**Robot vacuum and mop with a self-emptying dock**

**Who and why**
- Households with pets, carpets and hard floors. They want floors swept and wiped daily, and want to handle dust every few weeks.
- Existing robots stop at low sofas.

**Product**
- A slim robot vacuum that maps rooms by lidar and wipes in the same pass.
- A mains dock that charges it and empties its dust.

**Robot**
- Passes under furniture 95 mm off the floor and between legs 380 mm apart.
- Crosses square sills 15 mm high.
- Travels at 0.25 m/s or more.
- Suction 5,300 Pa; 40 minutes at full power.
- Holds 250 ml of dust and 0.3 kg of water.

**Dock**
- 230 V, 650 W, 17 kPa suction.
- At most 255 mm wide, 185 mm deep and 370 mm tall, closed.
- Stores 2.5 litres of dust, removed without raising a cloud.
- Accepts the robot from 4 mm off centre.
- Empties it twice a day, about 15 s each time.
- Fits European CEE 7 wall sockets.

**Both**
- Together at most 6 kg.
- Indoors, 5 to 40 °C, with hair, grit and spilt water.
- Everything that collects hair or dirt comes out without tools; the battery may need a screwdriver.
- IEC 60335-1 and 60335-2-2; laser class 1 to IEC 60825-1; battery to IEC 62133-2.

**Business**
- 200,000 sets a year.
- Factory cost at most €120 a set.
- We run a general appliance plant with toolmaking, plastics, metalwork and final assembly; regional suppliers cover castings, machined parts, rubber, textiles, motors and electronics.

---

**What the brief loads**

Three cases size the structure. The robot weighs about 2.8 kg, or 30 N with water, and one drive wheel may carry half of that on a sill. The robot's air path sees 5.3 kPa. The dock's air path sees 17 kPa, which puts about 500 N on a lid the size of the dock.

**Getting under 95 mm**

The usual place for a lidar is a turret. The battery bay's roof is at 51 mm, the main board is above it at 59 mm, and the top lies at 83 mm. A turret adds 15 mm of scanner head and a 2 mm cap, which makes 100 mm and fails.

I put the scanner in the nose, behind a 58 x 19 mm slot in the bumper. The price is its view: about 75° instead of a full circle, so the robot must turn to map a room.

The bin sits at the rear, where the dock can reach it. The water tank is a U around it, and both pull out as one. I considered two spinning mop pads. They need motors and gearboxes where the tank is, and they cost more. A fixed cloth, wetted by a small pump, does the wiping.

**Wheels that follow the floor**

Each wheel hangs on a trailing arm that is also its gearcase. The motor lies on the arm's pivot, so it hardly moves as the arm swings. The arm drops 30°, or 25 mm at the wheel, which keeps the tyres down while the nose is on a sill.

The tension spring is stretched 29 mm at 0.55 N/mm, so it pulls 16 N. Through a 23 mm horn and a 52 mm arm that gives 16 x 23 / 52 = 7 N at the tyre.

Lifting 15 N over a 15 mm edge with a 34 mm wheel radius takes 15 x 0.028 = 0.42 N m. A brushed 370 motor through 53.7:1 gives 0.75 N m at its peak and 0.16 N m continuously. At 490°/s the robot runs at 0.29 m/s. Brushless motors would last longer, but the cost aim rules them out.

At the peak, the last pinion's teeth carry 0.75 / 0.0168 = 45 N, about 43 MPa in acetal, which yields at some 60. The continuous torque makes it 9 MPa. Acetal and PA6 gears alternate, so like plastics never mesh. Sintered bushes carry the axle.

**Picking up dirt**

A 38 mm roller with four chevron vanes spans 146 mm. Its 385 motor, through 8.1:1, gives 0.055 N m, or 2.9 N at the vane tips, and 0.24 N m at its peak. A sealed ball bearing carries the driven end.

The roller's housing floats 5 mm on a pivot, so carpet can lift it. A silicone bellows joins it to the fixed bin. The side brush has 0.03 N m, or 0.4 N at its 81 mm reach, enough to sweep crumbs.

The 30 W fan draws through the filter and a flat duct under the deck.

**Feeling walls and stairs**

The bumper floats on four pegs and moves back 4.2 mm against two leaf springs. Its switches face 30° to their own sides, so a hit on the flank presses one and a hit from ahead presses both. Three infrared sensors watch for stairs.

**A dock that holds 17 kPa**

A washable dust cup would save buying bags, but it raises a cloud when tipped out. I choose a 3 litre bag.

With the bag low and the blower on top, the bag's door would be behind the parked robot and 0.8 kg of motor would be high up. So the bag goes on top under a lid, and the blower hangs below it.

The blower is a universal motor. At 15 s twice a day it runs 3 hours a year, so brush wear doesn't justify a brushless one.

A plain 2.4 mm lid would bend to about 50 MPa: 0.017 x 150² / 8 x 6 / 2.4². That is more than ABS bears. A flat plate for a quarter of that stress would be 4.8 mm thick, with twice the plastic and about four times the cooling time. Ribs 10 mm deep bring it to about 12 MPa instead. The compartment's floor is ribbed too, but three of its ribs break off at the motor filter, so the stress there has still to be worked out before release.

The robot's contact niches have slanting walls that meet two pedestals on the dock and centre it from 4.5 mm off.

**Making 200,000 a year**

- Shells, housings, ducts and gearcases are injection moulded with 0.6° of draft, mostly in ABS. The bumper is PC-ABS for impact. The bin is clear PC, so the dust shows.
- The dock's large mouldings and the battery door are V0 grades. The roller's gearcase is glass-filled PA6, which holds motor and bearing in line.
- Tyres, roller vanes and side brush are TPU moulded over the hubs, the roller's core and the bristle tufts, so there is no glue line to peel.
- The roller's core is sawn from extruded tube, since its section is constant.
- Contacts and leaf springs are stamped from strip. The wheel axles and the caster's stem are cold formed.
- Foam seals and the cloth are die cut.

Bought units include motors, fan, blower, lidar, pump, battery pack, power supply, filter, bag, bearings, switches and sensors.

**Leads and water**

The robot's modules plug into the edge of its main board. Neighbouring sockets on unlike supplies differ in series or pin count, so two of them can't be swapped. The wheel and roller leads have slack for their swing. Two short hoses join tank, pump and mop outlet, and a check valve closes the tank when it is out.

Three alike mains plugs in the dock could be swapped, which would bypass the blower's fuse. So the cord's bare ends go into a spring terminal, and the plugs of power supply and blower are of different series. Neither enters the other's socket.

**Assembly and service**

Wheel drives, roller module, fan, duct and main board are built apart, then dropped into the chassis from above. The upper shell closes them in with seven screws from below. Bumper, battery, roller, brush, tank and mop follow from outside.

The roller's guard unlatches, the side brush pulls off its shaft, and bin, mop and bag come out by hand. Hair collects in the dock's dust channel too, and screws would keep hands out of it. So four clips hold the channel's cover under the dock. The bag comes out first, since its open mouth would spill dust back when the dock is tipped. With the dock unplugged and on its back, a tab in front pulls the cover off. Two screws free the battery door. The dock is built from its base up.

**Check against the brief**

The model that follows doesn't have drive wheels that come out by hand. My question about them below holds up its release, since the moulds for arm and chassis hang on the answer.

- Under 95 mm: met, 83 mm.
- Between legs 380 mm apart: met, 341 mm over the side brush.
- 15 mm sill: to be tested. The bumper clears 18 mm and the torque is there, but the tyre meets the edge 56° from its lowest point, so the tread blocks must hook it: friction alone would have to reach tan 56° = 1.5. If they slip, their 1.8 mm grooves must be deepened.
- Speed: met, 0.29 m/s.
- Carpets: open. The roller floats, but the wet cloth can't lift and would drag over them. I also ask the buyer: may owners take the mop off for carpets, or must it get a lift?
- 5,300 Pa: the fan is rated for it; at the floor, to be tested.
- 40 minutes: to be tested. 14.4 V x 2.6 Ah = 37 Wh, which at some 50 W lasts 45 minutes.
- Dust: not shown. The gross volume is about 280 ml under the filter, but the open inlet starts 6 mm above the bin's floor, with only some 48 ml below it. It needs a flap, which isn't in the model yet. How full the bin then gets before dust falls back is to be tested.
- Water: not shown, with an estimate of 304 ml against 300. Wings 4 mm shorter in front would take away 2 x 4 x 33 x 55 mm³, or about 14 ml, and leave only 290. With just 4 ml to spare on an estimate, the tank's inside must be measured before its mould is cut.
- Dock supply and suction: 230 V and 650 W met; the blower is rated 17 kPa, and the sealed path is to be tested.
- Dock size: met, 228 x 164 x 330 mm.
- Stored dust: met, 3 litres. Removal without a cloud is to be tested, but the bag's 24 mm mouth has no shutter and would spill, so its collar must get one first.
- Docking: met, 4.5 mm.
- Wall socket: met, with a CEE 7/17 plug.
- Mass: met on the 5.0 kg estimate.
- Tool-free cleaning: missed in part. Roller, side brush, caster, bin, filter, mop, bag and the cover of the dock's dust channel come out by hand, but the drive wheels stay in. A question for the buyer: may the drive wheels be cleaned in place, since taking them out by hand needs a new arm and well?
- Climate and standards: to be tested. The scanner is bought as class 1.
- Cost: not costed; parts and labour must be added up against the €120. Brushed motors, the universal blower, the fixed cloth and moulded gears serve it.

Two more weak spots remain. The bin's foam gasket keeps only about 0.9 mm of squeeze when the bin rests back on its latch, and I estimate that the wall's own give takes up to half of that. The scanner's view is narrow. Both stay open: the 3 mm gasket must be thicker if a leak test fails, and the slot wider if the robot can't map a room by turning.

design.py (build123d, millimetres) builds the pieces and their assembly, and ends with product, the parts list, where each made piece names the folder of its shop programs. Its other words: bodies: what moves as one, the first standing still; joins: how the copies of a body hold; joints: a tree, each at 0 in the pose drawn; after: joints that move first; loose: taken away before the rest moves; stops: copies that meet at the end of a range; couples: gears, screws, belts and cables; followers: pushed along until they touch; springs: their two ends; cables: drawn only; order: each copy with the way it comes from, and how far; show: about six seconds of the product at work; bends: pressed aside as the other moves; limbs: a latch, tab or flap that bends as part of its piece; yearly: how many are made in a year; spec: the ratings, loads, sizes and flows of such a product; turn: leaves its place by turning; drives: what moves each axis; tools: tool points with their payload. Part 1 of 5:

FILE: design.py
"""Slim lidar robot vacuum and mop, standing at its auto-empty dock. The nose points to -y; the robot's left is +x."""

import math
from functools import cache

from build123d import *


DRAFT = 0.6  # on every wall along a mould's pull
PLAY = 0.2  # between moulded pieces that move
SIDES = (1, -1)  # left, right
SMALL, LARGE = 2.2, 2.9  # thread-forming screws
PILOT = {SMALL: 1.75, LARGE: 2.3}
CLEAR = {SMALL: 2.5, LARGE: 3.2}
BOSS = {SMALL: 4.4, LARGE: 5.8}
STAKE, WIDE_STAKE, STAKE_H = (1.8, 3), (2.8, 5), 0.6  # heat-staked pegs and their heads; a head's height
SHAFT_FLAT, PINION_GRIP, BUSH_GRIP = 0.3, 0.04, 0.1  # depth of the flat on a motor's shaft; interference of a pinion and of a sintered bush
DETENT = 35  # the catching face of a clip that a hand pulls off, to the pull
SWITCH_PITCH, SWITCH_T, SWITCH_HINGE, SWITCH_LEVER = 6.5, 5.8, (-5.4, 5.5), 12.8  # D2F-L microswitch: its holes, its thickness, and its lever
SWITCH_FREE, SWITCH_PRESSED, SWITCH_TILT = 15, -1.6, 6  # the lever's angles: free, its tip is 9 from the holes, and pressed 5.3; it trips at 6.8 +-1.5
MAGNET, HALL = (6, 2), (10, 8, 2.4)

# Body
ROBOT_R, ROBOT_H = 165, 83
SKIN_R, SKIN_Z, SKIN_LEAN = 163, 28, 2  # the side wall's radius at that height, and its lean
WALL = 2.2
BELLY, LEDGE = 10, 21  # underside, and the raised ledge under the nose
FLOOR, LEDGE_TOP = BELLY + WALL, LEDGE + WALL
BELLY_R, LEDGE_R, CHASSIS_R = 120, 138, 151
STEP_Y = 14  # the rear wall starts here
DECK, DECK_TOP, DECK_R, RIM_Z = 73.5, 75.5, 153.5, 81
COVER_R, COVER_Z, TRIM_R = 143, 81, 151
RIB = 2.6  # root of the chassis's tall walls
TOWERS = [(35, -133), (-35, -133), (86, -101), (122, 92), (-122, 92), (146, 27), (-146, 27)]
TOWER_TOP = 65
COVER_SCREWS = [(s * x, y) for s in SIDES for x, y in ((66, -108), (78, 12), (80, 64))]
LABEL = (11, 58, -84, -21)
VENT_Y, VENT_Z, VENT_PITCH = 30, 30, (6, 9)
BUTTONS, BUTTON_D, BUTTON_TRAVEL = [(-23.5, -117), (0, -128.5), (23.5, -117)], 13, 1.2
KEY_BOARD, KEY_BOARD_Z, KEY_SCREWS = (-30, 31, -134, -91), 68.9, [(-20, -129), (20, -129), (0, -112)]
KEY_SOCKET = (23, -96, 180)

# Bumper
BUMPER_WALL, BUMPER_FOOT, BUMPER_END, BUMPER_TRAVEL = 3.3, 20.5, 4, 4.2  # it clears a square step of 18 mm, and a higher one if that is bevelled
BUMPER_SPLAY, BUMPER_SWAY = 30, 0.45  # each switch looks so far to its own side; half pressed, the bumper rocks so far about the robot's tail
LIP_Z, LIP_END = (24.3, 28), -20
BAND_Z, BAND_END, BAND_T = (37.3, 70), -8, 2
SLOT_W, SLOT_H, SLOT_Z = 58, 19, 52
LINER_END, LINER_T, LINER_TAPER = -151.5, 1.5, 12  # the slot's tunnel
RETAINER_R, RETAINER_Z = (145, 160.8), 18.3
RETAINER_SCREW_R, RETAINER_ANGLES, BUMPER_BOSS_TOP = 157.5, (17, 55, 83), 27.5
RETAINER_END_X, RETAINER_HOLE = 141.3, (20, -150)
PEGS, PEG_D = [(s * x, y) for s in SIDES for x, y in ((68, -129.5), (143.2, -12))], 3
LEAF_ANGLE, LEAF_Z, LEAF_SEAT, LEAF_SCREW_R = 36, 39, 48, 145.4
LEAF_T, LEAF_W, LEAF_MIDDLE, LEAF_WING, LEAF_BEND, LEAF_RADIUS, LEAF_TAB = 0.3, 5, 8, 28, 8.4, 1.8, 8
FEELER_AT, FEELER_W, FEELER_T = (48.5, -134), 7, 2.6  # the middle of its end face
EYE_ANGLES, EYE_Z = (26, 60), 57  # infrared obstacle and docking sensors behind the band
REAR_EYE = (109, 60)
CLIFF_R, CLIFF_ANGLES, CLIFF_SIZE, CLIFF_FRAME = 143.5, (0, 61, -61), (18, 5.5), (25, 8.6)

# Drive wheels: 12:44, 12:46 and 11:42 give 53.7 to 1
WHEEL_R, WHEEL_W, WHEEL_X, HUB_R, TREADS, TREAD_SEAM = 34, 18, 107, 29, 18, 0.7
WHEEL_STAGES = [(0.5, 12, 44), (0.6, 12, 46), (0.8, 11, 42)]  # module, pinion, wheel
SHIFT, BACKLASH = 0.3, 0.07  # profile shift of the pinions; thinning of each tooth, in modules
GEAR_AT = [sum(m * (a + b) / 2 for m, a, b in WHEEL_STAGES[:k]) for k in range(4)]
ARM_L, ARM_X, ARM_W, ARM_WALL, ARM_DROP = GEAR_AT[3], 117, 14, 2, 30
PIVOT_Y, PIVOT_Z = -47, 42
ARM_TILT = math.degrees(math.asin((PIVOT_Z - WHEEL_R) / ARM_L))
AXLE_Y = PIVOT_Y + ARM_L * math.cos(math.radians(ARM_TILT))
ARM_R, BARREL_L, TRUNNION_D = (14.5, 20.5), 25, 8
THRUST_R, THRUST_X, ARM_PARTING = 16.6, 95.9, 0.7  # ribs on the barrel end at the well's inner wall, and keep the tyre off it
ARM_LUGS = [(x, s * y) for s in SIDES for x, y in ((22, 18.2), (ARM_L + 15.4, 15.4))]
HORN_L, HORN_R, HORN_PIN, SPRING_X, SPRING_POST_Y = 23, 4, 4, 124, 36
HORN_FINGER, LIFT_SWITCH_Z = 5, 62.5  # the finger trips the switch in the last 6 of the wheel's 25 mm of drop
DROP_STOP_Z, BRACE_T, BRACE_END_Z = 59.5, 2, 64  # lower edges of the stop that the horn meets, and of its brace
WHEEL_SPRING = dict(wire=0.9, outer=7, active_coils=52, free_length=58)  # hooked round both pins it gives 7.3 N at the tyre, which bears 8.8 N: the rest presses the mop
WHEEL_SPRING_L = SPRING_POST_Y - PIVOT_Y - HORN_PIN
WELL_X, WELL_Y, WELL_OUTER_Y = (93.2, 136), (-65, 45), -54
FENDER_ROOF, FENDER_SCREWS = 69.5, [(141, -24), (100, 52.5), (94.5, -72.5)]
WHEEL_MOTOR = dict(d=24.4, length=30.8, boss=6.4, shaft=2, shaft_l=6.8, screws=8.5, thread=3)  # size 370
GEAR_PIN, PIN_SEAT, GROOVED_SEAT, PIN_CAP = 2, 2.05, 1.96, 4.4  # a gear's pin lies captive between two blind seats

# Caster
CASTER_Y, CASTER_R, CASTER_TRAIL, CASTER_ROOF = -113, 23, 7, 23
CASTER_BASE, CASTER_FOOT, NOSE_R, NOSE_Y, NOSE_SLOPE = 18.5, 4.5, 15, -3, 36  # the round nose ahead of the roller leads it up a sill
CASTER_ROLLER_R, CASTER_ROLLER_L, STEM_D, STEM_TOP = 7, 21, 4, 30
STEM_RING = (3.2, 0.7)  # O-ring, bore and cord: it keeps the caster in, and lets a hand pull it out

# Roller: 13:46 and 14:32 give 8.1 to 1
ROLLER_Y, ROLLER_R, ROLLER_HALF, ROLLER_CORE, CHEVRON = 12, 19, 73, (18, 2), 5.5
ROLLER_STAGES, ROLLER_MESH = [(0.8, 13, 46), (0.6, 14, 32)], (143, 122)
HOOD_R, HOOD_WALL, HOOD_Z, HOOD_Y = 20.3, 1.8, 7, (-13, 39)
THROAT, THROAT_Y, THROAT_BEAD = (-33, 33, 22, 40), 38.5, (1.1, 0.5)
CUFF_L, FOLDS, FOLD_DEPTH, BELLOWS_T = 3.5, 2, 5, 1.6  # 35 Shore A; the folds' flanks are 0.85 thick
FLOAT_Y, FLOAT_Z, FLOAT_PIN, FLOAT_STOP_Y, FLOAT_RANGE = -26, 24, 4.4, 35, 7.5
GUARD, GUARD_Z, MOUTH, LATCH_X = (-91.5, 91.5, -16, 43), 4.8, (-77, 77, -5, 29), 76
MOUTH_NOTCH = (-32, 32, -8.6, 0)
GUARD_TAB, GUARD_SWING = 1.4, 5  # the front tabs go over the flange first, with the guard tilted so many degrees
FORK_W, FORK_Y, FORK_H, FORK_SLOT, FORK_LEAD = 6.8, (29.3, 32), 4, 2.4, 1  # the guard's fork on the housing's end wall
GEARBOX_X, GEARBOX_W = 79.8, 12.1
ROLLER_MOTOR = dict(d=27.7, length=37.8, boss=10, shaft=2.3, shaft_l=10, screws=8, thread=2.5)  # size 385
COVER_LUGS, MOUNT_LUGS = [(-8, 12.3), (25.7, 38.4), (-25.5, 53.5)], [(-15.5, 21), (19, 48)]  # the gearcase's, for its cover and for the housing
ROLLER_BEARING, BEARING_Z, BEARING_GRIP = (10, 15, 4), -2.4, 0.06  # 6700-2RS: bore, outside, width
DRIVE_SQUARE, DRIVE_COLLAR = 6, (8.6, 2)  # the collar runs against the drive gear's hub

# Side brush
BRUSH_AT, BRUSH_REACH, BRUSH_ANGLE, DISH_R, DISH_Z = (-96, -90), 81, -77, 34, 19.5
COLLAR_R, COLLAR_Z = (12.6, 14.2), 17  # keeps hair off the shaft
BRUSH_LINE = [(6, 14.7), (20, 11.5), (42, 4.4), (58, 1.2), (BRUSH_REACH, 0.4)]  # radius and height of an arm's middle, as the floor bends it up
BRUSH_MOTOR_Z, BRUSH_MOTOR_TURN, BRUSH_MOTOR_EARS = 27, -29, [(8, 18), (37, -4)]

LIDAR_Y, LIDAR_Z, LIDAR_R, LIDAR_EARS = -122, 33, (24, 19), [(31, 0), (-31, 0), (-15, 26)]
FAN_AT, FAN_Z, FAN_R, FAN_H, FAN_MOTOR_R = (19, -64), 33.5, 32, 20, 17
DUCT_R, DUCT_Z, DUCT_WALL = 18, 57, 1.8
BATTERY_BAY, BATTERY_SIZE, BATTERY_ROOF = (-60, -20.5, -99, -20.5), (37, 76, 37), 51  # the cells take 65 of its length, the socket and the protection board the rear end
BLADES_AT, BLADES_WINDOW, BLADE_PITCH = (-40.25, -26.5), (-7, 7, -4, 4), 4  # the connector in the bay's roof, on which the pack plugs itself
DOOR, DOOR_T, DOOR_SCREWS = (-62, -10, -101, -19), 2, [(-15, -81), (-15, -29)]
DOOR_TABS, DOOR_TAB_W, DOOR_TAB_L, DOOR_TAB_T = (-62, -34), 12, 3.2, 1.6  # they hook over the floor, opposite the screws
BOARD, BOARD_Z, BOARD_T, POWER_PITCH = (-84, -9, -96, 14), 59, 1.6, 3.96
BOARD_SCREWS = [(x, y) for x in (-55, -25) for y in (-83, -26)]
SOCKETS = {  # on the main board: JST series, pins, x, y, and the turn of its mouth from -y; neighbours on unlike supplies differ in series or pins
    "lidar": ("PH", 5, -40, -92, 0), "buttons": ("PH", 6, -66, -92, 0), "front sensor": ("PH", 4, -19, -92, 0), "left sensors": ("PH", 6, -13, -80, 90), "fan": ("XH", 4, -15, -12, 90),
    "side brush": ("PH", 2, -80, -82, -90), "right sensors": ("PH", 6, -80, -69, -90), "right wheel": ("PH", 7, -80, -39, -90), "speaker": ("ZH", 2, -80.5, -13, -90), "bin and mop": ("PH", 4, -80, -3, -90),
    "rear receivers": ("PH", 4, -77, 10, 180), "charging": ("PH", 3, -66, 10, 180), "battery": ("VH", 3, -54, 8, 180), "pump": ("PH", 2, -42.5, 10, 180), "roller": ("VH", 2, -33, 8, 180), "left wheel": ("PH", 7, -20, 10, 180)}
SOCKET_SIZES = {"ZH": (1.5, 6, 3.7), "PH": (2, 7.6, 4.8), "XH": (2.5, 11.5, 6.1), "VH": (POWER_PITCH, 10.9, 8.5)}  # pitch, depth, height
PUMP_AT, PUMP_EARS, NOZZLE_AT, COUPLING_AT = (134, 61), 12, (110, 96), (73, 19)
SPEAKER_ANGLE, SPEAKER_R, SPEAKER_Z = -112, 152, 44

# Bin, tank and mop
BAY_Y, BAY_X, BAY_NOTCH, SHOULDER_Y, TANK_X = 55, 64, 39, 74, 100
BIN_X, BIN_Y, BIN_Z, BIN_TOP, BIN_WALL = 63, (59.1, 127), FLOOR + PLAY, 69, 1.8
FILTER_Z, FILTER_INSET, TANK_TOP, SADDLE = (51, 59), 3.4, 71, (31, 19)
PORT, PORT_Y, FLAP_PEG_Z, SEAT_TOP = (-22, 22, 25, 46), 156, 49.5, 59.5
FLAP, FLAP_T, FLAP_HINGE_T = (-22.5, 22.5, 24.5, 53), 3, 1
SEAL_MARGIN, SEAL_W = (3, 2), 3.2  # the dock's seal stands so far clear of the flap, sideways and in height
FILL_AT, FILL_D, CATCH_Y = (82, 104), 16, 146
TONGUE_W, TONGUE_T, THUMB_Z, THUMB_ROOM, LATCH_RANGE = 26, 1.6, 62.5, (-16, 16, 153.4, 175), 5.5  # 6 N on the thumb pad frees the bin
BREATHER_AT, BREATHER_D = (-FILL_AT[0], FILL_AT[1]), 5  # vents the wing that has no plug as fast as a tap fills it
CLIP_Z, CLIP_NUB, CLIP_X = 60, 0.8, (52, 21)  # the bin lid's clips, in front and behind
CLIP_W, CLIP_T, CLIP_BARB = 6, 1.2, 0.5  # of the bin lid and the mop plate
CONTACT_X, CONTACT_Y, CONTACT_T, CONTACT_W = 47, 150, 0.3, 8
NICHE_AT, NICHE_Z, NICHE_FLARE = (42.2, CONTACT_Y + 0.55), 25, 30  # the niches' slanting walls meet the dock's pedestals, and centre the robot from 4.5 off
SPRING_CONTACT = [(9, -40, 1), (10, 75, 1.5), (2.5, 0, 0)]  # straight, bend, inside radius
DOCK_CONTACT = [(9, -20, 1), (18.5, 55, 1.5), (2.5, 0, 0)]  # the robot presses it in by 2.4
SPRING_CONTACT_W, SPRING_CONTACT_FOOT, SPRING_CONTACT_Y, SPRING_CONTACT_Z = 6, 3.5, 121, 78.2
MOP_R, MOP_X, MOP_Y, MOP_Z = 159, 134, 55, 3
DRIP_D = 1  # the gutter's holes hold the water back until it has reached them all
CLOTH_T, BINDING, TAPE = 4, (3.5, 2), (80, 20, 0.35)  # the floor squeezes the cloth's pile to 3; the binding's width and thickness
MOP_CLIPS = [Pos(s * x, y) * Rot(0, 0, turn) for s in SIDES for x, y, turn in ((73, 65, 0), (108, 106, 180))]  # 7 N each pulls them out
MOP_PINS, MOP_TAPES = [(s * 55, 65) for s in SIDES], [(-87, 69), (0, 69), (87, 69), (-42, 118), (42, 118)]
BIN_MAGNET_AT, MOP_MAGNET_AT = (90, 86), (-88, 64)  # each lies under its Hall switch

# Dock, about its own middle
DOCK_Y, DOCK_W, DOCK_D, DOCK_H, DOCK_CORNER = 229, 228, 164, 330, 66
DOCK_WALL = 2.8  # bears the blower's 17 kPa
DOCK_BACK = 75  # the lid's hinge takes the rest of the depth
DOCK_FOOT, DOCK_TRIM, DOCK_RIM, DOCK_LEAN = 3, (147.8, 152.3), 323, 0.55
RECESS_X, RECESS_TOP, RECESS_Y, WINDOW_X, WINDOW_TOP = 70, 107, -52, 59.5, 100
BEACON_X, BEACON_Z, LAMP_Z, NOTCH_X = 47, 85, 163.5, (29, 23)
BAG_FLOOR, RISER_X, RISER_TOP, CHANNEL_ROOF = 170, -83, 268, 56
HINGE_Y, HINGE_Z, HINGE_X, LID_RANGE = 78, 324.5, 32, 100
HEEL_DROP = 3.5  # the open lid's heels meet the rear wall so far under the hinge
LUG_W, HINGE_EARS, HINGE_PIN_L = 10.6, (5.5, 13.5), 26  # each ear's two faces, from its lug's middle
LID_RIBS, FLOOR_RIBS, DOCK_RIB_H = (6, 58, 73, 88), (-52, -30, -8, 14, 36, 58, 92), 10  # lid and floor bear the blower's 17 kPa
BLOWER_AT, BLOWER_R, MOUNT_T, MOUNT_GAP = (14, 10), (45, 31), 5, 3.5
BLOWER_TOP = BAG_FLOOR - MOUNT_GAP
DOCK_TOWERS = [(80, -26), (72, 36), (-70, 38)]
SHROUD_SCREW_R, SHROUD_ANGLES, SHROUD_EAR_T = 53, (0, 130, 240), 3.6
CHANNEL_CLIPS = [Pos(x, y) * Rot(0, 0, turn) for x, y, turn in ((31.4, -38, 90), (-31.4, -38, -90), (-30, 21.9, 180), (-76, -21.9, 0))]  # 7 N each pulls them out
CHANNEL_CATCH = 10  # they catch at this height, on posts that leave them long enough to bend
PANEL_SCREWS = [(s * x, z) for s in SIDES for x, z in ((44, 10), (14, 61))]
DOCK_BOARD, DOCK_BOARD_Z, SUPPLY_AT, CORD_AT = (-52, 52, 26, 66), 12, (64, 4), (30, 45)
DOCK_BOARD_SCREWS = [(x, y) for x in (DOCK_BOARD[0] + 4, DOCK_BOARD[1] - 4) for y in (DOCK_BOARD[2] + 4, DOCK_BOARD[3] - 4)]
DOCK_SOCKETS = {"mains": (34, 60), "supply in": (34, 32), "blower": (2, 60), "supply out and contacts": (-36, 31), "beacons": (-22, 31), "lamp and bag switch": (-37, 61)}
SUPPLY_PINS, SIGNAL_PINS = 5, 4  # an empty fifth pin keeps the 20 V plug out of the signals' sockets
MAINS_PITCH = 7.5  # of the cord's terminal and of the power supply's XH socket; the blower has a VH socket, so no mains plug enters another's place
PLUG_R, PLUG_AT = 18.4, (-72, 108)  # CEE 7/17; it lies behind the dock
SUPPLY_HOLES = [(x, y) for x in (-29, 29) for y in (-14, 14)]
DOCK_FEET = [(s * x, y) for s in SIDES for x, y in ((86, -50), (42, 62))]


def slope(angle):
    return math.tan(math.radians(angle))


def polar(r, angle, about=(0, 0)):
    return about[0] + r * math.cos(math.radians(angle)), about[1] + r * math.sin(math.radians(angle))


def ahead(angle, r=0, z=0):
    """A place at radius r, so many degrees to the left of the nose; its -y looks outward."""
    return Rot(0, 0, angle) * Pos(0, -r, z)


def skin_r(z):
    return SKIN_R - (z - SKIN_Z) * slope(SKIN_LEAN)


def outline(*corners):
    """A sketch through corners (u, v), or (u, v, radius) where they are rounded."""
    points, runs = [Vector(c[0], c[1]) for c in corners], []
    for k, p in enumerate(points):
        r = corners[k][2] if len(corners[k]) > 2 else 0
        a, b = (points[k - 1] - p).normalized(), (points[(k + 1) % len(points)] - p).normalized()
        half = math.acos(max(-1, min(1, a.dot(b)))) / 2
        runs.append([p + a * (r / math.tan(half)), p + (a + b).normalized() * (r / math.sin(half) - r), p + b * (r / math.tan(half))] if r else [p])
    edges = []
    for run, following in zip(runs, runs[1:] + runs[:1]):
        if len(run) > 1:
            edges.append(Edge.make_three_point_arc(*run))
        if (run[-1] - following[0]).length > 1e-6:
            edges.append(Edge.make_line(run[-1], following[0]))
    face = Face(Wire(edges))
    return face if face.normal_at().Z > 0 else -face


def rect(u0, u1, v0, v1, r=0, grow=0):
    (u0, u1), (v0, v1), r = sorted((u0, u1)), sorted((v0, v1)), max(r + grow, 0) if r else 0
    return outline((u0 - grow, v0 - grow, r), (u1 + grow, v0 - grow, r), (u1 + grow, v1 + grow, r), (u0 - grow, v1 + grow, r))


def disc(r, at=(0, 0)):
    return Face(Wire.make_circle(r, Plane((*at, 0))))


def lobe(a, ra, b, rb):
    """A sketch round two circles and their tangents."""
    way = math.degrees(math.atan2(b[1] - a[1], b[0] - a[0]))
    side = math.degrees(math.acos((ra - rb) / math.dist(a, b)))
    p, q, r, s = polar(ra, way + side, a), polar(ra, way - side, a), polar(rb, way - side, b), polar(rb, way + side, b)
    return Face(Wire([Edge.make_three_point_arc(p, polar(ra, way + 180, a), q), Edge.make_line(q, r), Edge.make_three_point_arc(r, polar(rb, way, b), s), Edge.make_line(s, p)]))


def prism(sketch, z0, z1, draft=DRAFT):
    """A sketch extruded from z0 to z1; it narrows by the draft on its way."""
    solid = Solid.extrude(Pos(0, 0, z0) * sketch.face(), (0, 0, z1 - z0))
    walls = [f for f in solid.faces() if abs(f.normal_at().Z) < 0.5]
    return solid.draft(walls, Plane((0, 0, z0), z_dir=(0, 0, z1 - z0)), draft) if draft else solid


def along_x(sketch, x0, x1, draft=0):
    """A sketch in y and z, extruded from x0 to x1."""
    return Plane.YZ * prism(sketch, x0, x1, draft)


def along_y(sketch, y0, y1, draft=0):
    """A sketch in x and z, extruded from y0 to y1."""
    return Plane.XZ * prism(sketch, -y0, -y1, draft)


def block(x0, x1, y0, y1, z0, z1, draft=0):
    return prism(rect(x0, x1, y0, y1), z0, z1, draft)


def turned(*profile, at=(0, 0)):
    """A profile of (radius, z) corners, revolved about an upright axis."""
    return Pos(*at) * Solid.revolve(Plane.XZ * outline(*profile), 360, Axis((0, 0, 0), (0, 0, 1))).rotate(Axis.Z, 90)


def rod(d, z0, z1, at=(0, 0)):
    return Solid.make_cylinder(d / 2, abs(z1 - z0), Plane((*at, min(z0, z1))))


def post(d, z0, z1, at=(0, 0)):
    """A drafted pin or boss from its root at z0 to its tip, of diameter d, at z1."""
    return turned((0, z0), (d / 2 + abs(z1 - z0) * slope(DRAFT), z0), (d / 2, z1), (0, z1), at=at)


def pilot(size, mouth, end, at=(0, 0)):
    """The hole for a thread-forming screw, with its lead-in."""
    r, lead = PILOT[size] / 2, math.copysign(0.3, end - mouth)
    return turned((0, mouth), (r + 0.3, mouth), (r, mouth + lead), (r - abs(end - mouth) * slope(DRAFT), end), (0, end), at=at)


def stakes(points, root, seat, staked, size=STAKE):
    """Pegs from root to seat, as moulded or with their heat-staked heads."""
    (d, head), high = size, math.copysign(STAKE_H, seat - root)
    return [rod(d, root, seat, p) + rod(head, seat, seat + high, p) if staked else rod(d, root, seat + high * (head / d) ** 2, p) for p in points]


def skin(inset, z0, z1):
    """The robot's leaning side, as a solid."""
    return turned((0, z0), (skin_r(z0) - inset, z0), (skin_r(z1) - inset, z1), (0, z1))


def pair(*solids):
    """Features of the left side, and their mirror images on the right."""
    return [*solids, *(s.mirror(Plane.YZ) for s in solids)]


def at_each(places, piece):
    return [place * piece for place in places]


def teeth(module, count, shift, phase=0):
    """The sketch of a 20 degree involute gear, with a tooth at the angle phase."""
    pitch = module * count / 2
    base, tip, root = pitch * math.cos(math.radians(20)), pitch + module * (0.95 + shift), pitch - module * (1.25 - shift)
    involute = lambda a: math.tan(a) - a
    half = lambda r: math.degrees((math.pi / 2 + 2 * shift * slope(20) - BACKLASH) / count + involute(math.radians(20)) - involute(math.acos(min(base / r, 1))))
    flank, edges = (root, (pitch + root) / 2 + 0.45 * module, tip), []
    for k in range(count):
        middle = phase + 360 * k / count
        up, down = [polar(r, middle - half(r)) for r in flank], [polar(r, middle + half(r)) for r in flank[::-1]]
        edges += [Edge.make_three_point_arc(*up), Edge.make_line(up[2], down[0]), Edge.make_three_point_arc(*down), Edge.make_line(down[2], polar(root, middle + 360 / count - half(root)))]
    return Face(Wire(edges))


def pinion(stage, toward=0):
    return teeth(stage[0], stage[1], SHIFT, toward)


def gear_wheel(stage, toward=180):
    """The larger gear of a stage, with a gap toward its pinion."""
    return teeth(stage[0], stage[2], -SHIFT, toward + 180 / stage[2])


def bent(runs, t):
    """The edge of a strip of thickness t that starts along +u on v = 0; runs are (straight, bend, inside radius)."""
    at, heading, sides = (0, t / 2), 0, ([], [])
    for straight, angle, radius in runs:
        end = polar(straight, heading, at)
        turn = math.copysign(90, angle)
        centre = polar(radius + t / 2, heading + turn, end)
        for side, way in zip(sides, (90, -90)):
            side.append(Edge.make_line(polar(t / 2, heading + way, at), polar(t / 2, heading + way, end)))
            if angle:
                side.append(Edge.make_three_point_arc(*[polar(radius + t * (way != turn), heading - turn + angle * f, centre) for f in (0, 0.5, 1)]))
        at, heading = polar(radius + t / 2, heading - turn + angle, centre), heading + angle
    ends = [Edge.make_line(sides[0][k] @ f, sides[1][k] @ f) for k, f in ((0, 0), (-1, 1))]
    return Face(Wire([*sides[0], *sides[1], *ends]))


def hook(width, z0, z1, thick=1.4, barb=0.6, face=90):
    """A snap hook that stands on z0 behind y = 0 and catches at z1 with its barb toward -y; face is the catching face's angle to the pull."""
    lean, crest = (z1 - z0) * slope(DRAFT), z1 + barb / slope(face)
    edge = outline((0, z0), (thick + lean, z0), (thick - 0.05, crest + 2.2), (0.5, crest + 2.2), (-barb, crest + 0.4), (-barb, crest), (0, z1))
    return along_x(edge, -width, width) & block(-width / 2, width / 2, -3, 4, z0, crest + 3, DRAFT)


def switch_place(tip, out, along):
    """A microswitch whose pressed lever ends at tip; out points to what presses it, along from hinge to tip. It is tilted, so that only the tip is met."""
    x, y = polar(SWITCH_LEVER, SWITCH_PRESSED, SWITCH_HINGE)
    return Plane(tip, x_dir=along, z_dir=Vector(along).cross(Vector(out))).location * Rot(0, 0, SWITCH_TILT) * Pos(-x, -y - 0.15, -SWITCH_T / 2)


def switch_seat(place, depth, staked):
    """The pad under a microswitch, and the two pegs that hold it."""
    return [place * solid for solid in (block(-5.5, 5.5, -1.5, 1.5, -depth, 0, DRAFT), *stakes([(s * SWITCH_PITCH / 2, 0) for s in SIDES], -0.5, SWITCH_T, staked))]


# ---------------------------------------------------------------- Chassis and covers

BRUSH_MOTOR_AT = Pos(*BRUSH_AT, BRUSH_MOTOR_Z) * Rot(0, 0, BRUSH_MOTOR_TURN)
BRUSH_MOTOR_SCREWS = [tuple((BRUSH_MOTOR_AT * Pos(*p)).position)[:2] for p in BRUSH_MOTOR_EARS]
LIDAR_SCREWS = [(x, LIDAR_Y + y) for x, y in LIDAR_EARS]
PUMP_SCREWS = [(PUMP_AT[0], PUMP_AT[1] + s * PUMP_EARS) for s in SIDES]
RETAINER_SCREWS = [polar(RETAINER_SCREW_R, s * a - 90) for s in SIDES for a in RETAINER_ANGLES]
LEAF_SCREWS = [polar(LEAF_SCREW_R, s * LEAF_ANGLE - 90) for s in SIDES]
FEELER_STROKE = BUMPER_TRAVEL * math.cos(math.radians(BUMPER_SPLAY))
BUMP_SWITCH_TIP = (*polar(FEELER_STROKE, 90 + BUMPER_SPLAY, FEELER_AT), BUMPER_BOSS_TOP + FEELER_T / 2)
BUMP_SWITCHES = [switch_place((s * BUMP_SWITCH_TIP[0], *BUMP_SWITCH_TIP[1:]), polar(1, s * BUMPER_SPLAY - 90), polar(s, 180 + s * BUMPER_SPLAY)) for s in SIDES]


def peg_window(at, play):
    """A rhombus in which a peg of the bumper goes back or aside; the springs return it to the front corner. A hit from the side presses one switch, one from ahead both."""
    r, (x, y) = PEG_D / 2 + play, at
    long = BUMPER_TRAVEL / 2 + r / math.cos(math.radians(BUMPER_SPLAY))
    wide, y = long / slope(BUMPER_SPLAY), y + BUMPER_TRAVEL / 2
    return prism(outline((x, y - long, r), (x + wide, y, r), (x, y + long, r), (x - wide, y, r)), LEDGE - 1, LEDGE_TOP + 1, 0)


def door_notches():
    """For each tab of the battery door: the room over the floor, and the way up to it."""
    edge, top, half = DOOR[0] - PLAY, FLOOR + 3, DOOR_TAB_W / 2 + 0.3
    return [block(edge - DOOR_TAB_L - 1, edge, y - half, y + half, FLOOR, top) for y in DOOR_TABS], [block(edge, BATTERY_BAY[0] + 1, y - half, y + half, BELLY, top) for y in DOOR_TABS]


def door_outline(grow):
    return rect(*DOOR, 4, grow) - disc(CASTER_R + 3 - grow, (0, CASTER_Y))


def underside(lift):
    """All that lies under the chassis's floor, grown by lift: ramp, brush dish, caster socket, battery bay and screw towers."""
    low, back = BELLY + lift, 0.28 * lift
    ramp = turned((0, 0), (0, low), (BELLY_R - back, low, 20 - lift), (LEDGE_R - back, LEDGE + lift), (220, LEDGE + lift), (220, 0))
    nose = ramp & block(-230, 230, -230, STEP_Y + lift + BELLY * slope(DRAFT), 0, 30, DRAFT)
    dish = turned((0, 0), (DISH_R + back, 0), (DISH_R + back, low), (13 + back, DISH_Z + lift), (0, DISH_Z + lift), at=BRUSH_AT)
    socket = post(2 * (CASTER_R + 0.8 + lift), 0, CASTER_ROOF + lift, (0, CASTER_Y))
    rebate = prism(door_outline(PLAY + lift), 0, BELLY + DOOR_T + lift, 0)
    bay = prism(rect(*BATTERY_BAY, 3, lift), 0, BATTERY_ROOF + lift)
    towers = [post(6.4 + 1.4 * lift, 0, TOWER_TOP - WALL + lift, p) for p in TOWERS]
    return block(-230, 230, -230, 230, -30, low).fuse(nose, dish, socket, rebate, bay, *towers)


def chassis_walls():
    """The walls that stand on the floor."""
    root, lean = FLOOR - 1, (DECK - LEDGE_TOP) * slope(DRAFT)
    front = turned((CHASSIS_R - 2.5, LEDGE + 1), (CHASSIS_R, LEDGE + 1), (CHASSIS_R, LEDGE_TOP), (CHASSIS_R - lean, DECK), (CHASSIS_R - 2.5 + lean, DECK))
    inside = skin(WALL + 0.3, 0, DECK)
    well = outline((WELL_X[0], WELL_Y[0]), (WELL_X[0] + RIB, WELL_Y[0]), (WELL_X[0] + RIB, WELL_Y[1] - RIB), (WELL_X[1] - RIB, WELL_Y[1] - RIB), (WELL_X[1] - RIB, WELL_OUTER_Y), (WELL_X[1], WELL_OUTER_Y), (WELL_X[1], WELL_Y[1]), (WELL_X[0], WELL_Y[1]))
    x, y, shoulder = TANK_X + 0.4, BAY_Y, SHOULDER_Y - 1.6
    bay = outline((0, y), (BAY_X, y), (BAY_X, shoulder), (x, shoulder), (x, 135), (x + RIB, 135), (x + RIB, shoulder - RIB), (BAY_X + RIB, shoulder - RIB), (BAY_X + RIB, y - RIB), (0, y - RIB))
    bay = bay + bay.mirror(Plane.YZ)
    return [
        front & block(-170, 170, -170, STEP_Y + 1.5, 0, DECK),
        prism(bay, root, DECK) & inside,
        *pair(block(CHASSIS_R - 3.4, 170, STEP_Y, STEP_Y + RIB, root, DECK, DRAFT) & inside, prism(well, root, PIVOT_Z)),
    ]


@cache
def make_chassis(staked=True):
    root, stem, sway = FLOOR - 1, (STEM_D + PLAY) / 2, FEELER_W / 2 + FEELER_STROKE + 1
    frame = rect(-CLIFF_FRAME[0] / 2, CLIFF_FRAME[0] / 2, -CLIFF_FRAME[1] / 2, CLIFF_FRAME[1] / 2, 1.5)
    notch = lambda x0, x1, y0, y1, z: block(x0, x1, y0, y1, DECK + 1, z, DRAFT)
    slot = lambda y, half, z: along_x(outline((y - half - 0.3, PIVOT_Z + 1), (y - half, z, half - 0.1), (y + half, z, half - 0.1), (y + half + 0.3, PIVOT_Z + 1)), WELL_X[0] - 0.1, WELL_X[0] + RIB + 0.1)
    with BuildPart() as chassis:
        edge = skin_r(FLOOR)
        rear = turned((0, BELLY), (edge - 3, BELLY), (edge, FLOOR - 0.5), (edge, FLOOR), (0, FLOOR)) + skin(WALL + 0.3, FLOOR, DECK)
        add(underside(WALL) & ((rear & block(-170, 170, STEP_Y, 170, 0, DECK)) + rod(2 * CHASSIS_R, BELLY, DECK)))  # floor
        add(chassis_walls())
        add(pair(  # spring posts, wheel housing bosses and the bumper switches' pads
            block(SPRING_X - 1.4, SPRING_X + 1.4, SPRING_POST_Y, WELL_Y[1] - 1, root, PIVOT_Z - 1, DRAFT),
            post(HORN_PIN - 0.1, root, FENDER_ROOF + 1.5, (SPRING_X, SPRING_POST_Y)),
            *[post(BOSS[LARGE], root, PIVOT_Z, p) for p in FENDER_SCREWS],
            *switch_seat(BUMP_SWITCHES[0], 8, staked)))
        add([  # bosses
            *pair(ahead(LEAF_ANGLE, LEAF_SCREW_R) * prism(rect(-2.4, 2.4, -4.6, 2.4, 1.5), LEDGE, LEAF_SEAT)),
            *[post(BOSS[SMALL], root, LIDAR_Z, p) for p in LIDAR_SCREWS],
            *[post(BOSS[SMALL], root, BRUSH_MOTOR_Z, p) for p in BRUSH_MOTOR_SCREWS],
            *[post(BOSS[SMALL], root, FLOOR + 6, p) for p in PUMP_SCREWS],
            *[post(BOSS[SMALL], root, FLOOR + 7, p) for p in DOOR_SCREWS],
            *[post(BOSS[SMALL], BATTERY_ROOF, BOARD_Z, p) for p in BOARD_SCREWS],
            post(STEM_D + 4, CASTER_ROOF, STEM_TOP, (0, CASTER_Y)),
            post(3.2, root, FLOOR + 8, NOZZLE_AT),
            turned((FAN_MOTOR_R + 1.8, root), (FAN_MOTOR_R + 4.2, root), (FAN_MOTOR_R + 3.9, FAN_Z - 1.5), (FAN_MOTOR_R + 2.1, FAN_Z - 1.5), at=FAN_AT),  # seat of the fan
            ahead(SPEAKER_ANGLE, SPEAKER_R) * (block(-16, 16, -2.4, 0, root, SPEAKER_Z, DRAFT) - along_y(disc(12, (0, SPEAKER_Z)), -3, 1))])
        add(underside(0), mode=Mode.SUBTRACT)
        add(turned((COLLAR_R[0], LEDGE + 0.5), (COLLAR_R[0] + 0.1, COLLAR_Z), (COLLAR_R[1] - 0.1, COLLAR_Z, 0.6), (COLLAR_R[1], LEDGE + 0.5), at=BRUSH_AT))
        add(prism(rect(*LABEL, 3), 0, BELLY + 0.4, 0), mode=Mode.SUBTRACT)  # recess for the rating label
        wheel_gap = outline((WELL_X[0] + RIB + 0.2, -41), (ARM_X - 0.8, -41), (ARM_X - 0.8, -51), (WELL_X[1] - RIB - 0.2, -51), (WELL_X[1] - RIB - 0.2, 28), (ARM_X + 1, 28), (ARM_X + 1, WELL_Y[1] - RIB - 0.2), (WELL_X[0] + RIB + 0.2, WELL_Y[1] - RIB - 0.2))
        add([prism(rect(*GUARD, 0, 1.3), 0, LEDGE, 0), *pair(prism(wheel_gap, 0, LEDGE_TOP + 1, 0), block(LATCH_X - 9, LATCH_X + 9, GUARD[3], GUARD[3] + 8.5, 0, LEDGE))], mode=Mode.SUBTRACT)  # openings for roller and wheels
        add(pair(  # saddles for the wheel arms and the roller housing
            along_x(disc(ARM_R[0] + PLAY, (PIVOT_Y, PIVOT_Z)), WELL_X[0] - 1, WELL_X[0] + RIB + 1),
            along_x(disc(TRUNNION_D / 2 + PLAY, (PIVOT_Y, PIVOT_Z)), WELL_X[1] - RIB - 1, WELL_X[1] + 0.5),
            slot(FLOAT_Y, FLOAT_PIN / 2 + PLAY, FLOAT_Z - FLOAT_PIN / 2 - PLAY),
            slot(FLOAT_STOP_Y, FLOAT_PIN / 2 + 0.9, FLOAT_Z - FLOAT_PIN / 2)), mode=Mode.SUBTRACT)
        add([  # notches for lidar, bumper feelers, springs, sensors, bellows and duct
            notch(-SLOT_W / 2 - 4, SLOT_W / 2 + 4, -160, -143.5, LIDAR_Z + 7),
            *pair(notch(FEELER_AT[0] - sway, FEELER_AT[0] + sway, -150, -135, BUMPER_BOSS_TOP - 1), ahead(LEAF_ANGLE, CHASSIS_R) * notch(-5.5, 5.5, -1, 3.4, LEAF_SEAT - 2),
                  *[ahead(a, CHASSIS_R) * notch(-4.4, 4.4, -1, 4, EYE_Z) for a in EYE_ANGLES]),
            notch(-BAY_NOTCH - 0.6, BAY_NOTCH + 0.6, BAY_Y - 5, BAY_Y + 2, THROAT[2] - 4),
            notch(-BAY_NOTCH - 2.4, BAY_NOTCH + 2.4, BAY_Y - 5, BAY_Y + 2, THROAT[3] + 7)], mode=Mode.SUBTRACT)
        add([ahead(a, CLIFF_R) * block(-CLIFF_SIZE[0] / 2, CLIFF_SIZE[0] / 2, -CLIFF_SIZE[1] / 2, CLIFF_SIZE[1] / 2, LEDGE - 1, LEDGE_TOP + 1) for a in CLIFF_ANGLES], mode=Mode.SUBTRACT)  # drop sensors
        add([ahead(a, CLIFF_R) * prism(frame - rect(-CLIFF_SIZE[0] / 2 - 2.7, CLIFF_SIZE[0] / 2 + 2.7, -CLIFF_SIZE[1] / 2 - 0.8, CLIFF_SIZE[1] / 2 + 0.8, 0.8), LEDGE - 1, LEDGE + 0.5, 0) for a in CLIFF_ANGLES], mode=Mode.SUBTRACT)  # their frames
        add([peg_window(p, play) for p, play in zip(PEGS, (0, PLAY) * 2)], mode=Mode.SUBTRACT)  # the bumper's guides and stops
        add([notch for notches in door_notches() for notch in notches], mode=Mode.SUBTRACT)
        add([
            *[rod(CLEAR[LARGE], TOWER_TOP - 3, TOWER_TOP + 1, p) for p in TOWERS],
            *[pilot(LARGE, PIVOT_Z, LEDGE_TOP, (s * x, y)) for s in SIDES for x, y in FENDER_SCREWS],
            *[pilot(SMALL, LEAF_SEAT, LEAF_SEAT - 14, p) for p in LEAF_SCREWS],
            *[pilot(SMALL, LIDAR_Z, LIDAR_Z - 7.5, p) for p in LIDAR_SCREWS],
            *[pilot(SMALL, BRUSH_MOTOR_Z, BRUSH_MOTOR_Z - 6, p) for p in BRUSH_MOTOR_SCREWS],
            *[pilot(SMALL, FLOOR + 6, FLOOR, p) for p in PUMP_SCREWS],
            *[pilot(SMALL, BELLY + DOOR_T, FLOOR + 6, p) for p in DOOR_SCREWS],
            *[pilot(SMALL, BOARD_Z, BATTERY_ROOF + WALL, p) for p in BOARD_SCREWS],
            turned((0, CASTER_ROOF), (stem + 0.5, CASTER_ROOF), (stem, CASTER_ROOF + 1), (stem, STEM_TOP), (0, STEM_TOP), at=(0, CASTER_Y)),
            rod(13, DISH_Z - 1, LEDGE_TOP + 1, BRUSH_AT),
            rod(1.5, BELLY - 1, FLOOR + 9, NOZZLE_AT),  # water outlet
            Pos(*BLADES_AT) * block(*BLADES_WINDOW, BATTERY_ROOF - 1, BATTERY_ROOF + 4),  # for the battery's connector
            *at_each(MOP_CLIPS, block(-CLIP_W / 2 - 0.5, CLIP_W / 2 + 0.5, 0, 2.6, BELLY - 1, FLOOR + 1)),
            *[rod(3.2, BELLY - 1, FLOOR + 1, p) for p in MOP_PINS],
            along_y(disc(3.5, COUPLING_AT), SHOULDER_Y - 5, SHOULDER_Y + 1)], mode=Mode.SUBTRACT)
    return chassis.part


def vents():
    """The slanting slots in the left rear wall."""
    places = [(VENT_Y + i * VENT_PITCH[0], VENT_Z + k * VENT_PITCH[1]) for i in range(7) for k in range(4)]
    return [along_x(lobe((y - 1.2, z - 2), 1.1, (y + 1.2, z + 2), 1.1), 175, 135, DRAFT) for y, z in places]


def tank_opening():
    """Bin and tank slide out through this, and a thumb reaches their latch."""
    return block(-TANK_X - 1.3, TANK_X + 1.3, 100, 175, 0, DECK, DRAFT) + block(*THUMB_ROOM, DECK, RIM_Z - 2, DRAFT)


@cache
def make_upper_shell():
    with BuildPart() as shell:
        rim = skin_r(RIM_Z)
        add(turned((skin_r(FLOOR), FLOOR), (rim, RIM_Z, 0.6), (rim - 1.6, RIM_Z, 0.6), (rim - 2.2, DECK_TOP, 1), (0, DECK_TOP), (0, DECK), (skin_r(DECK) - WALL, DECK, 1), (skin_r(FLOOR) - WALL, FLOOR)))
        add(block(-170, 170, -170, STEP_Y, RIM_Z + 1, 0, -DRAFT).moved(Pos(0, -0.6, 0)) - rod(2 * DECK_R, DECK, DECK_TOP), mode=Mode.SUBTRACT)  # the bumper takes the front half
        add(prism(rect(*THUMB_ROOM, 0, 2), DECK + 1, RIM_Z) & skin(0.8, DECK, RIM_Z))  # hood over the thumb
        add(tank_opening(), mode=Mode.SUBTRACT)
        add(pair(*vents(), along_y(disc(3.5, REAR_EYE), 130, 105)), mode=Mode.SUBTRACT)
        add([  # bosses, and the catch of the bin's latch
            *[post(BOSS[LARGE], DECK, TOWER_TOP, p) for p in TOWERS],
            *[post(BOSS[SMALL], DECK, KEY_BOARD_Z + BOARD_T, p) for p in KEY_SCREWS],
            *[post(BOSS[SMALL], DECK, SPRING_CONTACT_Z, (s * CONTACT_X, SPRING_CONTACT_Y)) for s in SIDES],
            *[turned((r - 0.7, DECK_TOP), (r + 0.7, DECK_TOP), (r + 0.6, COVER_Z), (r - 0.6, COVER_Z)) for r in (45, 96)],  # rings that bear the cover
            post(4, DECK, COVER_Z),
            block(-12, 12, CATCH_Y, CATCH_Y + 2, DECK, TANK_TOP + 0.6)])
        add([
            *[pilot(LARGE, TOWER_TOP, DECK, p) for p in TOWERS],
            *[pilot(SMALL, KEY_BOARD_Z + BOARD_T, DECK_TOP + 1, p) for p in KEY_SCREWS],
            *[pilot(SMALL, SPRING_CONTACT_Z, DECK - 1, (s * CONTACT_X, SPRING_CONTACT_Y)) for s in SIDES],
            *[rod(CLEAR[SMALL], DECK - 1, DECK_TOP + 1, p) for p in COVER_SCREWS],
            *[rod(10.5, DECK - 1, DECK_TOP + 1, p) for p in BUTTONS],
            *pair(block(CONTACT_X - 4, CONTACT_X + 4, SPRING_CONTACT_Y + 5, SPRING_CONTACT_Y + 20, DECK - 1, DECK_TOP + 1), rod(6, DECK - 1, DECK_TOP + 1, (112, 72)), rod(2.2, DECK - 1, DECK_TOP + 1, (COVER_R + 1.7, 0)))], mode=Mode.SUBTRACT)
    return shell.part


def make_trim_ring():
    r = COVER_R
    with BuildPart() as ring:
        add(turned((r - 3, COVER_Z - 1.6), (r - 3, COVER_Z), (r + 0.2, COVER_Z), (r + 0.25, ROBOT_H), (r + 0.9, ROBOT_H), (TRIM_R, 79.7, 0.6), (TRIM_R, 78.2), (r + 2.8, 78.2), (r + 2.7, DECK_TOP), (r + 0.7, DECK_TOP), (r + 0.6, COVER_Z - 1.6)))
        add(pair(rod(1.9, DECK_TOP - 1.8, DECK_TOP, (r + 1.7, 0))))  # pins that clock it in the deck
    return ring.part


def make_top_cover():
    with BuildPart() as cover:
        add(turned((0, COVER_Z), (COVER_R, COVER_Z), (COVER_R, ROBOT_H, 0.4), (0, ROBOT_H)))
        add([post(BOSS[SMALL], COVER_Z, DECK_TOP, p) for p in COVER_SCREWS])
        add([*[pilot(SMALL, DECK_TOP, COVER_Z + 0.3, p) for p in COVER_SCREWS], *[rod(BUTTON_D + 2 * PLAY, COVER_Z - 1, ROBOT_H + 1, p) for p in BUTTONS]], mode=Mode.SUBTRACT)
    return cover.part


def make_button():
    """Its dished top is z = 0; the flange stops under the cover, the skirt on the deck, and the stem bears on the switch."""
    r, foot = BUTTON_D / 2, DECK_TOP + BUTTON_TRAVEL - ROBOT_H
    with BuildPart() as button:
        add(turned((0, -0.4), (r / 2, -0.4, 12), (r - 0.8, 0), (r, 0, 0.4), (r, -2), (r + 1, -2), (r + 1, -3.2), (r + 0.1, -3.2), (r, foot), (r - 1.2, foot), (r - 1.4, -1.8), (1.3, -1.8), (1.2, foot - BUTTON_TRAVEL), (0, foot - BUTTON_TRAVEL)))
    return button.part


# ---------------------------------------------------------------- Bumper


def band_outline(grow):
    """The dark band seen from the side; it tapers to its round ends by the mould's draft."""
    half, middle = (BAND_Z[1] - BAND_Z[0]) / 2 + grow, sum(BAND_Z) / 2
    end = half - (SKIN_R + BAND_END) * slope(DRAFT)
    return outline((-SKIN_R - 5, middle - half), (BAND_END + grow, middle - end, end - 1), (BAND_END + grow, middle + end, end - 1), (-SKIN_R - 5, middle + half))


def lidar_slot(grow, end=-140):
    """It narrows inward from its size in the skin."""
    r, half = SLOT_H / 2 + grow + 4 * slope(LINER_TAPER), (SLOT_W - SLOT_H) / 2
    return along_y(lobe((-half, SLOT_Z), r, (half, SLOT_Z), r), -SKIN_R - 2, end, LINER_TAPER)

@cache
def make_bumper():
    rim, flange, inner = skin_r(RIM_Z), DECK_TOP + PLAY, lambda z: skin_r(z) - BUMPER_WALL
    with BuildPart() as bumper:
        add(turned((inner(BUMPER_FOOT), BUMPER_FOOT), (RETAINER_R[1] + 0.6, BUMPER_FOOT), (skin_r(LIP_Z[0]), LIP_Z[0]), (rim, RIM_Z, 0.6), (rim - 1.6, RIM_Z, 0.6), (rim - 2.2, flange + 1.8, 1),
                   (TRIM_R - 0.5, flange + 1.8), (TRIM_R - 0.5, flange), (inner(flange), flange, 0.6)))
        add(block(-170, 170, BUMPER_END, 170, BUMPER_FOOT - 1, RIM_Z + 1, -DRAFT), mode=Mode.SUBTRACT)
        lip = turned((SKIN_R - 1, LIP_Z[0]), (ROBOT_R, LIP_Z[0]), (ROBOT_R - 0.2, LIP_Z[1], 1), (SKIN_R - 1, LIP_Z[1]))
        add(lip & block(-170, 170, -170, LIP_END, LIP_Z[0], LIP_Z[1], 20))  # the rubbing lip
        add(along_x(band_outline(0.15), -170, 170) - skin(BAND_T + 0.05, 30, RIM_Z), mode=Mode.SUBTRACT)  # recess for the band
        eyes = [along_y(rect(x - 6, x + 6, EYE_Z, EYE_Z + 9, 2), y - 16, y + 16, DRAFT) for x, y in (polar(SKIN_R - 3, a - 90) for a in EYE_ANGLES)]
        add([lidar_slot(LINER_T + PLAY), *pair(*eyes)], mode=Mode.SUBTRACT)
        add([ahead(s * a, RETAINER_SCREW_R) * prism(lobe((0, 0), BOSS[SMALL] / 2, (0, -2), BOSS[SMALL] / 2), BUMPER_BOSS_TOP, BUMPER_FOOT) for s in SIDES for a in RETAINER_ANGLES])  # bosses
        (x, y), half, top = FEELER_AT, FEELER_W / 2, BUMPER_BOSS_TOP + FEELER_T
        feeler = outline((x - half - 0.3, -SKIN_R), (x + half + 0.3, -SKIN_R), *[(x + s * half, y + s * half * slope(BUMPER_SPLAY)) for s in SIDES])
        edge = outline((-SKIN_R, BUMPER_BOSS_TOP), (y + half, BUMPER_BOSS_TOP), (y + half, top), (-SKIN_R, top + 0.4))
        add(pair(prism(feeler, 0, RIM_Z, 0) & along_x(edge, 0, SKIN_R) & skin(2, 0, RIM_Z)))  # feelers for the switches
        add([pilot(SMALL, BUMPER_FOOT, BUMPER_FOOT + 6, p) for p in RETAINER_SCREWS], mode=Mode.SUBTRACT)
    return bumper.part


def make_bumper_band():
    with BuildPart() as band:
        add(skin(0, 30, RIM_Z) - skin(BAND_T, 30, RIM_Z))
        add(along_x(band_outline(0), -170, 170), mode=Mode.INTERSECT)
        add(lidar_slot(LINER_T, LINER_END) & skin(1, 30, RIM_Z))
        add(lidar_slot(0), mode=Mode.SUBTRACT)
    return band.part


def make_bumper_retainer():
    inner, outer = RETAINER_R
    with BuildPart() as retainer:
        add(turned((inner, RETAINER_Z), (outer - 0.6, RETAINER_Z), (outer, RETAINER_Z + 0.6), (outer, BUMPER_FOOT), (inner, BUMPER_FOOT)))
        add(pair(prism(outline((RETAINER_END_X, -34), (150, -40), (150, -2), (RETAINER_END_X, -8)), RETAINER_Z, BUMPER_FOOT, 0), rod(7, RETAINER_Z, BUMPER_FOOT, PEGS[0])))  # widened ends, and the front pegs' lugs
        add(prism(outline((-170, BUMPER_END), (-152, BUMPER_END), (-138, -9), (138, -9), (152, BUMPER_END), (170, BUMPER_END), (170, 170), (-170, 170)), 0, LEDGE, 0), mode=Mode.SUBTRACT)
        add([ahead(a, CLIFF_R) * prism(rect(-15, 15, -7.5, 10, 2), 0, LEDGE, 0) for a in CLIFF_ANGLES], mode=Mode.SUBTRACT)  # clear of the drop sensors
        add([rod(2 * (COLLAR_R[1] + BUMPER_TRAVEL + 1), 0, LEDGE, BRUSH_AT), rod(3, 0, LEDGE, RETAINER_HOLE)], mode=Mode.SUBTRACT)
        add([rod(PEG_D, BUMPER_FOOT, LEDGE_TOP, p) for p in PEGS])
        add([h for p in RETAINER_SCREWS for h in (rod(CLEAR[SMALL], 0, LEDGE, p), rod(4.6, 0, RETAINER_Z + 1, p))], mode=Mode.SUBTRACT)
    return retainer.part


LEAF_WING_RUNS = [(LEAF_MIDDLE, LEAF_BEND, LEAF_RADIUS), (LEAF_WING, 0, 0)]
LEAF_TAB_RUNS, LEAF_TAB_W = [(LEAF_SEAT - LEAF_Z - LEAF_RADIUS, -90, LEAF_RADIUS), (LEAF_TAB, 0, 0)], 8


def make_bumper_spring():
    """Two wings along x that spring toward +z, and a tab along -z that is screwed down."""
    with BuildPart() as leaf:
        wing = along_y(bent(LEAF_WING_RUNS, LEAF_T), -LEAF_W / 2, LEAF_W / 2)
        add(pair(wing))
        add(along_x(bent(LEAF_TAB_RUNS, LEAF_T), -LEAF_TAB_W / 2, LEAF_TAB_W / 2))
        add(Pos(0, 0, LEAF_SCREW_R - CHASSIS_R) * along_y(disc(CLEAR[SMALL] / 2), 0, 20), mode=Mode.SUBTRACT)
    return leaf.part


# ---------------------------------------------------------------- Drive wheels
# The arm's own frame: its pivot is the z axis, z runs outboard from its inner face, and x runs to the axle.

ARM_SPLIT = ARM_W - ARM_WALL
HORN_AT = polar(HORN_L, 90 + ARM_TILT)
INNER_BUSH, OUTER_BUSH = (5, 9, 5), (4, 8, 4)  # sintered bushes: bore, outside, length
OUTER_BUSH_Z = 9
AXLE_HEAD, AXLE_KNURL, AXLE_HEAD_Z = (8, 3), 4.4, -13.5


def arm_outline(inset):
    return lobe((0, 0), ARM_R[0] - inset, (ARM_L, 0), ARM_R[1] - inset)


def wheel_arm(side):
    """The gearcase with the barrel that holds the motor and turns in the chassis, and the horn for the spring."""
    horn, r = (HORN_AT[0], side * HORN_AT[1]), WHEEL_MOTOR["d"] / 2 + 0.1
    lean = BARREL_L * slope(DRAFT)
    with BuildPart() as case:
        add(prism(arm_outline(0), 0, ARM_SPLIT))
        add([prism(lobe((0, 0), 9, horn, HORN_R), 0, ARM_WALL, 0), post(HORN_PIN - 0.05, 0, ARM_SPLIT, horn), *[post(BOSS[SMALL] + 0.4, 0, ARM_SPLIT, p) for p in ARM_LUGS]])
        add(prism(arm_outline(ARM_WALL - 0.1), ARM_SPLIT, ARM_WALL), mode=Mode.SUBTRACT)
        add(turned((0, 0), (ARM_R[0], 0), (ARM_R[0] - lean, -BARREL_L), (0, -BARREL_L)))
        add([rod(INNER_BUSH[1] + 4, ARM_WALL - INNER_BUSH[2], 0, (ARM_L, 0)), *[rod(PIN_CAP, -1.2, 0, (x, 0)) for x in GEAR_AT[1:3]]])
        add(Rot(0, 0, side * (90 + ARM_TILT)) * block(ARM_R[0] - 1, HORN_L, -0.7, 0.7, 1, SPRING_X - ARM_X - 1, DRAFT))  # braces the horn's pin, and seats the spring's hook
        add([post(HORN_PIN, 0, -HORN_FINGER, horn), *[Rot(0, 0, a) * block(ARM_R[0] - 1, THRUST_R, -1, 1, ARM_PARTING, THRUST_X - ARM_X, DRAFT) for a in (90, 180, 270)]])
        add([
            turned((0, 0), (r, 0), (r + lean, -BARREL_L), (0, -BARREL_L)),
            rod(WHEEL_MOTOR["boss"] + 0.4, -1, ARM_WALL + 1),
            *[rod(3.2, -1, ARM_WALL + 1, (0, s * WHEEL_MOTOR["screws"])) for s in SIDES],
            *[rod(PIN_SEAT, 0, ARM_WALL + 1, (x, 0)) for x in GEAR_AT[1:3]],
            rod(INNER_BUSH[1] - BUSH_GRIP, -5, ARM_WALL + 1, (ARM_L, 0)),
            *[pilot(SMALL, ARM_SPLIT, ARM_WALL, p) for p in ARM_LUGS]], mode=Mode.SUBTRACT)
    return case.part


def make_left_wheel_arm():
    return wheel_arm(1)


def make_right_wheel_arm():
    return wheel_arm(-1)


def make_arm_cover():
    with BuildPart() as cover:
        add([prism(arm_outline(0.1), ARM_SPLIT, ARM_W, 0), *[rod(BOSS[SMALL] + 0.4, ARM_SPLIT, ARM_W, p) for p in ARM_LUGS]])
        add(prism(arm_outline(ARM_WALL + 0.05) - arm_outline(ARM_WALL + 1.05), ARM_SPLIT - 0.6, ARM_SPLIT, 0))  # lip that locates it and keeps hair out
        shoulder, seat = WELL_X[1] - RIB - ARM_X, (OUTER_BUSH[1] - BUSH_GRIP) / 2
        add(turned((0, ARM_W), (6.5, ARM_W), (6.5, shoulder), (TRUNNION_D / 2, shoulder), (TRUNNION_D / 2, shoulder + 2.6), (TRUNNION_D / 2 - 0.4, shoulder + 3), (0, shoulder + 3)))
        add([post(OUTER_BUSH[1] + 3.6, ARM_SPLIT, OUTER_BUSH_Z, (ARM_L, 0)), *[rod(PIN_CAP, ARM_W, ARM_W + 1.4, (x, 0)) for x in GEAR_AT[1:3]]])
        add([
            turned((0, ARM_SPLIT), (4.6, ARM_SPLIT), (4.6, ARM_W + 0.6), (2.3, ARM_W + 0.6), (2.2, shoulder + 1.4), (0, shoulder + 1.4)),
            turned((0, OUTER_BUSH_Z), (seat + 0.3, OUTER_BUSH_Z), (seat, OUTER_BUSH_Z + 1.2), (seat, OUTER_BUSH_Z + OUTER_BUSH[2]), (0, OUTER_BUSH_Z + OUTER_BUSH[2]), at=(ARM_L, 0)),
            *[rod(PIN_SEAT, 0, ARM_W + PLAY, (x, 0)) for x in GEAR_AT[1:3]],
            *[rod(CLEAR[SMALL], 0, ARM_W + 1, p) for p in ARM_LUGS]], mode=Mode.SUBTRACT)
    return cover.part


def web_recess(hub, stage, z0, z1):
    """Cores a gear out between its hub and its rim."""
    rim = stage[0] * (stage[2] / 2 - 3.2)
    return turned((hub, z0), (rim, z0), (rim - 0.2, z1), (hub + 0.2, z1))


def flatted(shaft, z0, z1, grip=0):
    """The end of a motor's shaft with its flat, or a pinion's bore, which is so much smaller."""
    return rod(shaft - grip, z0, z1) & block(-shaft, (shaft - grip) / 2 - SHAFT_FLAT, -shaft, shaft, z0, z1)


def make_wheel_pinion():
    with BuildPart() as gear:
        add(prism(pinion(WHEEL_STAGES[0]), 2.3, WHEEL_MOTOR["shaft_l"], 0))
        add(flatted(WHEEL_MOTOR["shaft"], 0, ARM_W, PINION_GRIP), mode=Mode.SUBTRACT)
    return gear.part


def make_first_gear():
    with BuildPart() as gear:
        add([prism(gear_wheel(WHEEL_STAGES[0]), 2.6, 6.4, 0), prism(pinion(WHEEL_STAGES[1]), 6.4, ARM_SPLIT - 0.15, 0), rod(4.4, ARM_WALL + 0.1, 2.6)])
        add([web_recess(2.6, WHEEL_STAGES[0], 2.6, 4.4), rod(GEAR_PIN + 0.1, 0, ARM_W)], mode=Mode.SUBTRACT)
    return gear.part


def make_second_gear():
    with BuildPart() as gear:
        add([prism(gear_wheel(WHEEL_STAGES[1]), 7.4, 11.2, 0), prism(pinion(WHEEL_STAGES[2]), ARM_WALL + 0.1, 7.4, 0), rod(4.4, 11.2, ARM_SPLIT - 0.15)])
        add([web_recess(2.6, WHEEL_STAGES[1], 11.2, 9.4), rod(GEAR_PIN + 0.1, 0, ARM_W)], mode=Mode.SUBTRACT)
    return gear.part


def make_axle_gear():
    with BuildPart() as gear:
        add([prism(gear_wheel(WHEEL_STAGES[2]), 2.5, 6.9, 0), post(8.4, 6.9, OUTER_BUSH_Z - 0.15), rod(8.4, ARM_WALL + 0.1, 2.5)])
        add([web_recess(4.4, WHEEL_STAGES[2], 6.9, 4.7), rod(AXLE_KNURL - 0.08, 0, ARM_W)], mode=Mode.SUBTRACT)
    return gear.part


def hexagon(across):
    return outline(*[polar(across / math.sqrt(3), 60 * k) for k in range(6)])
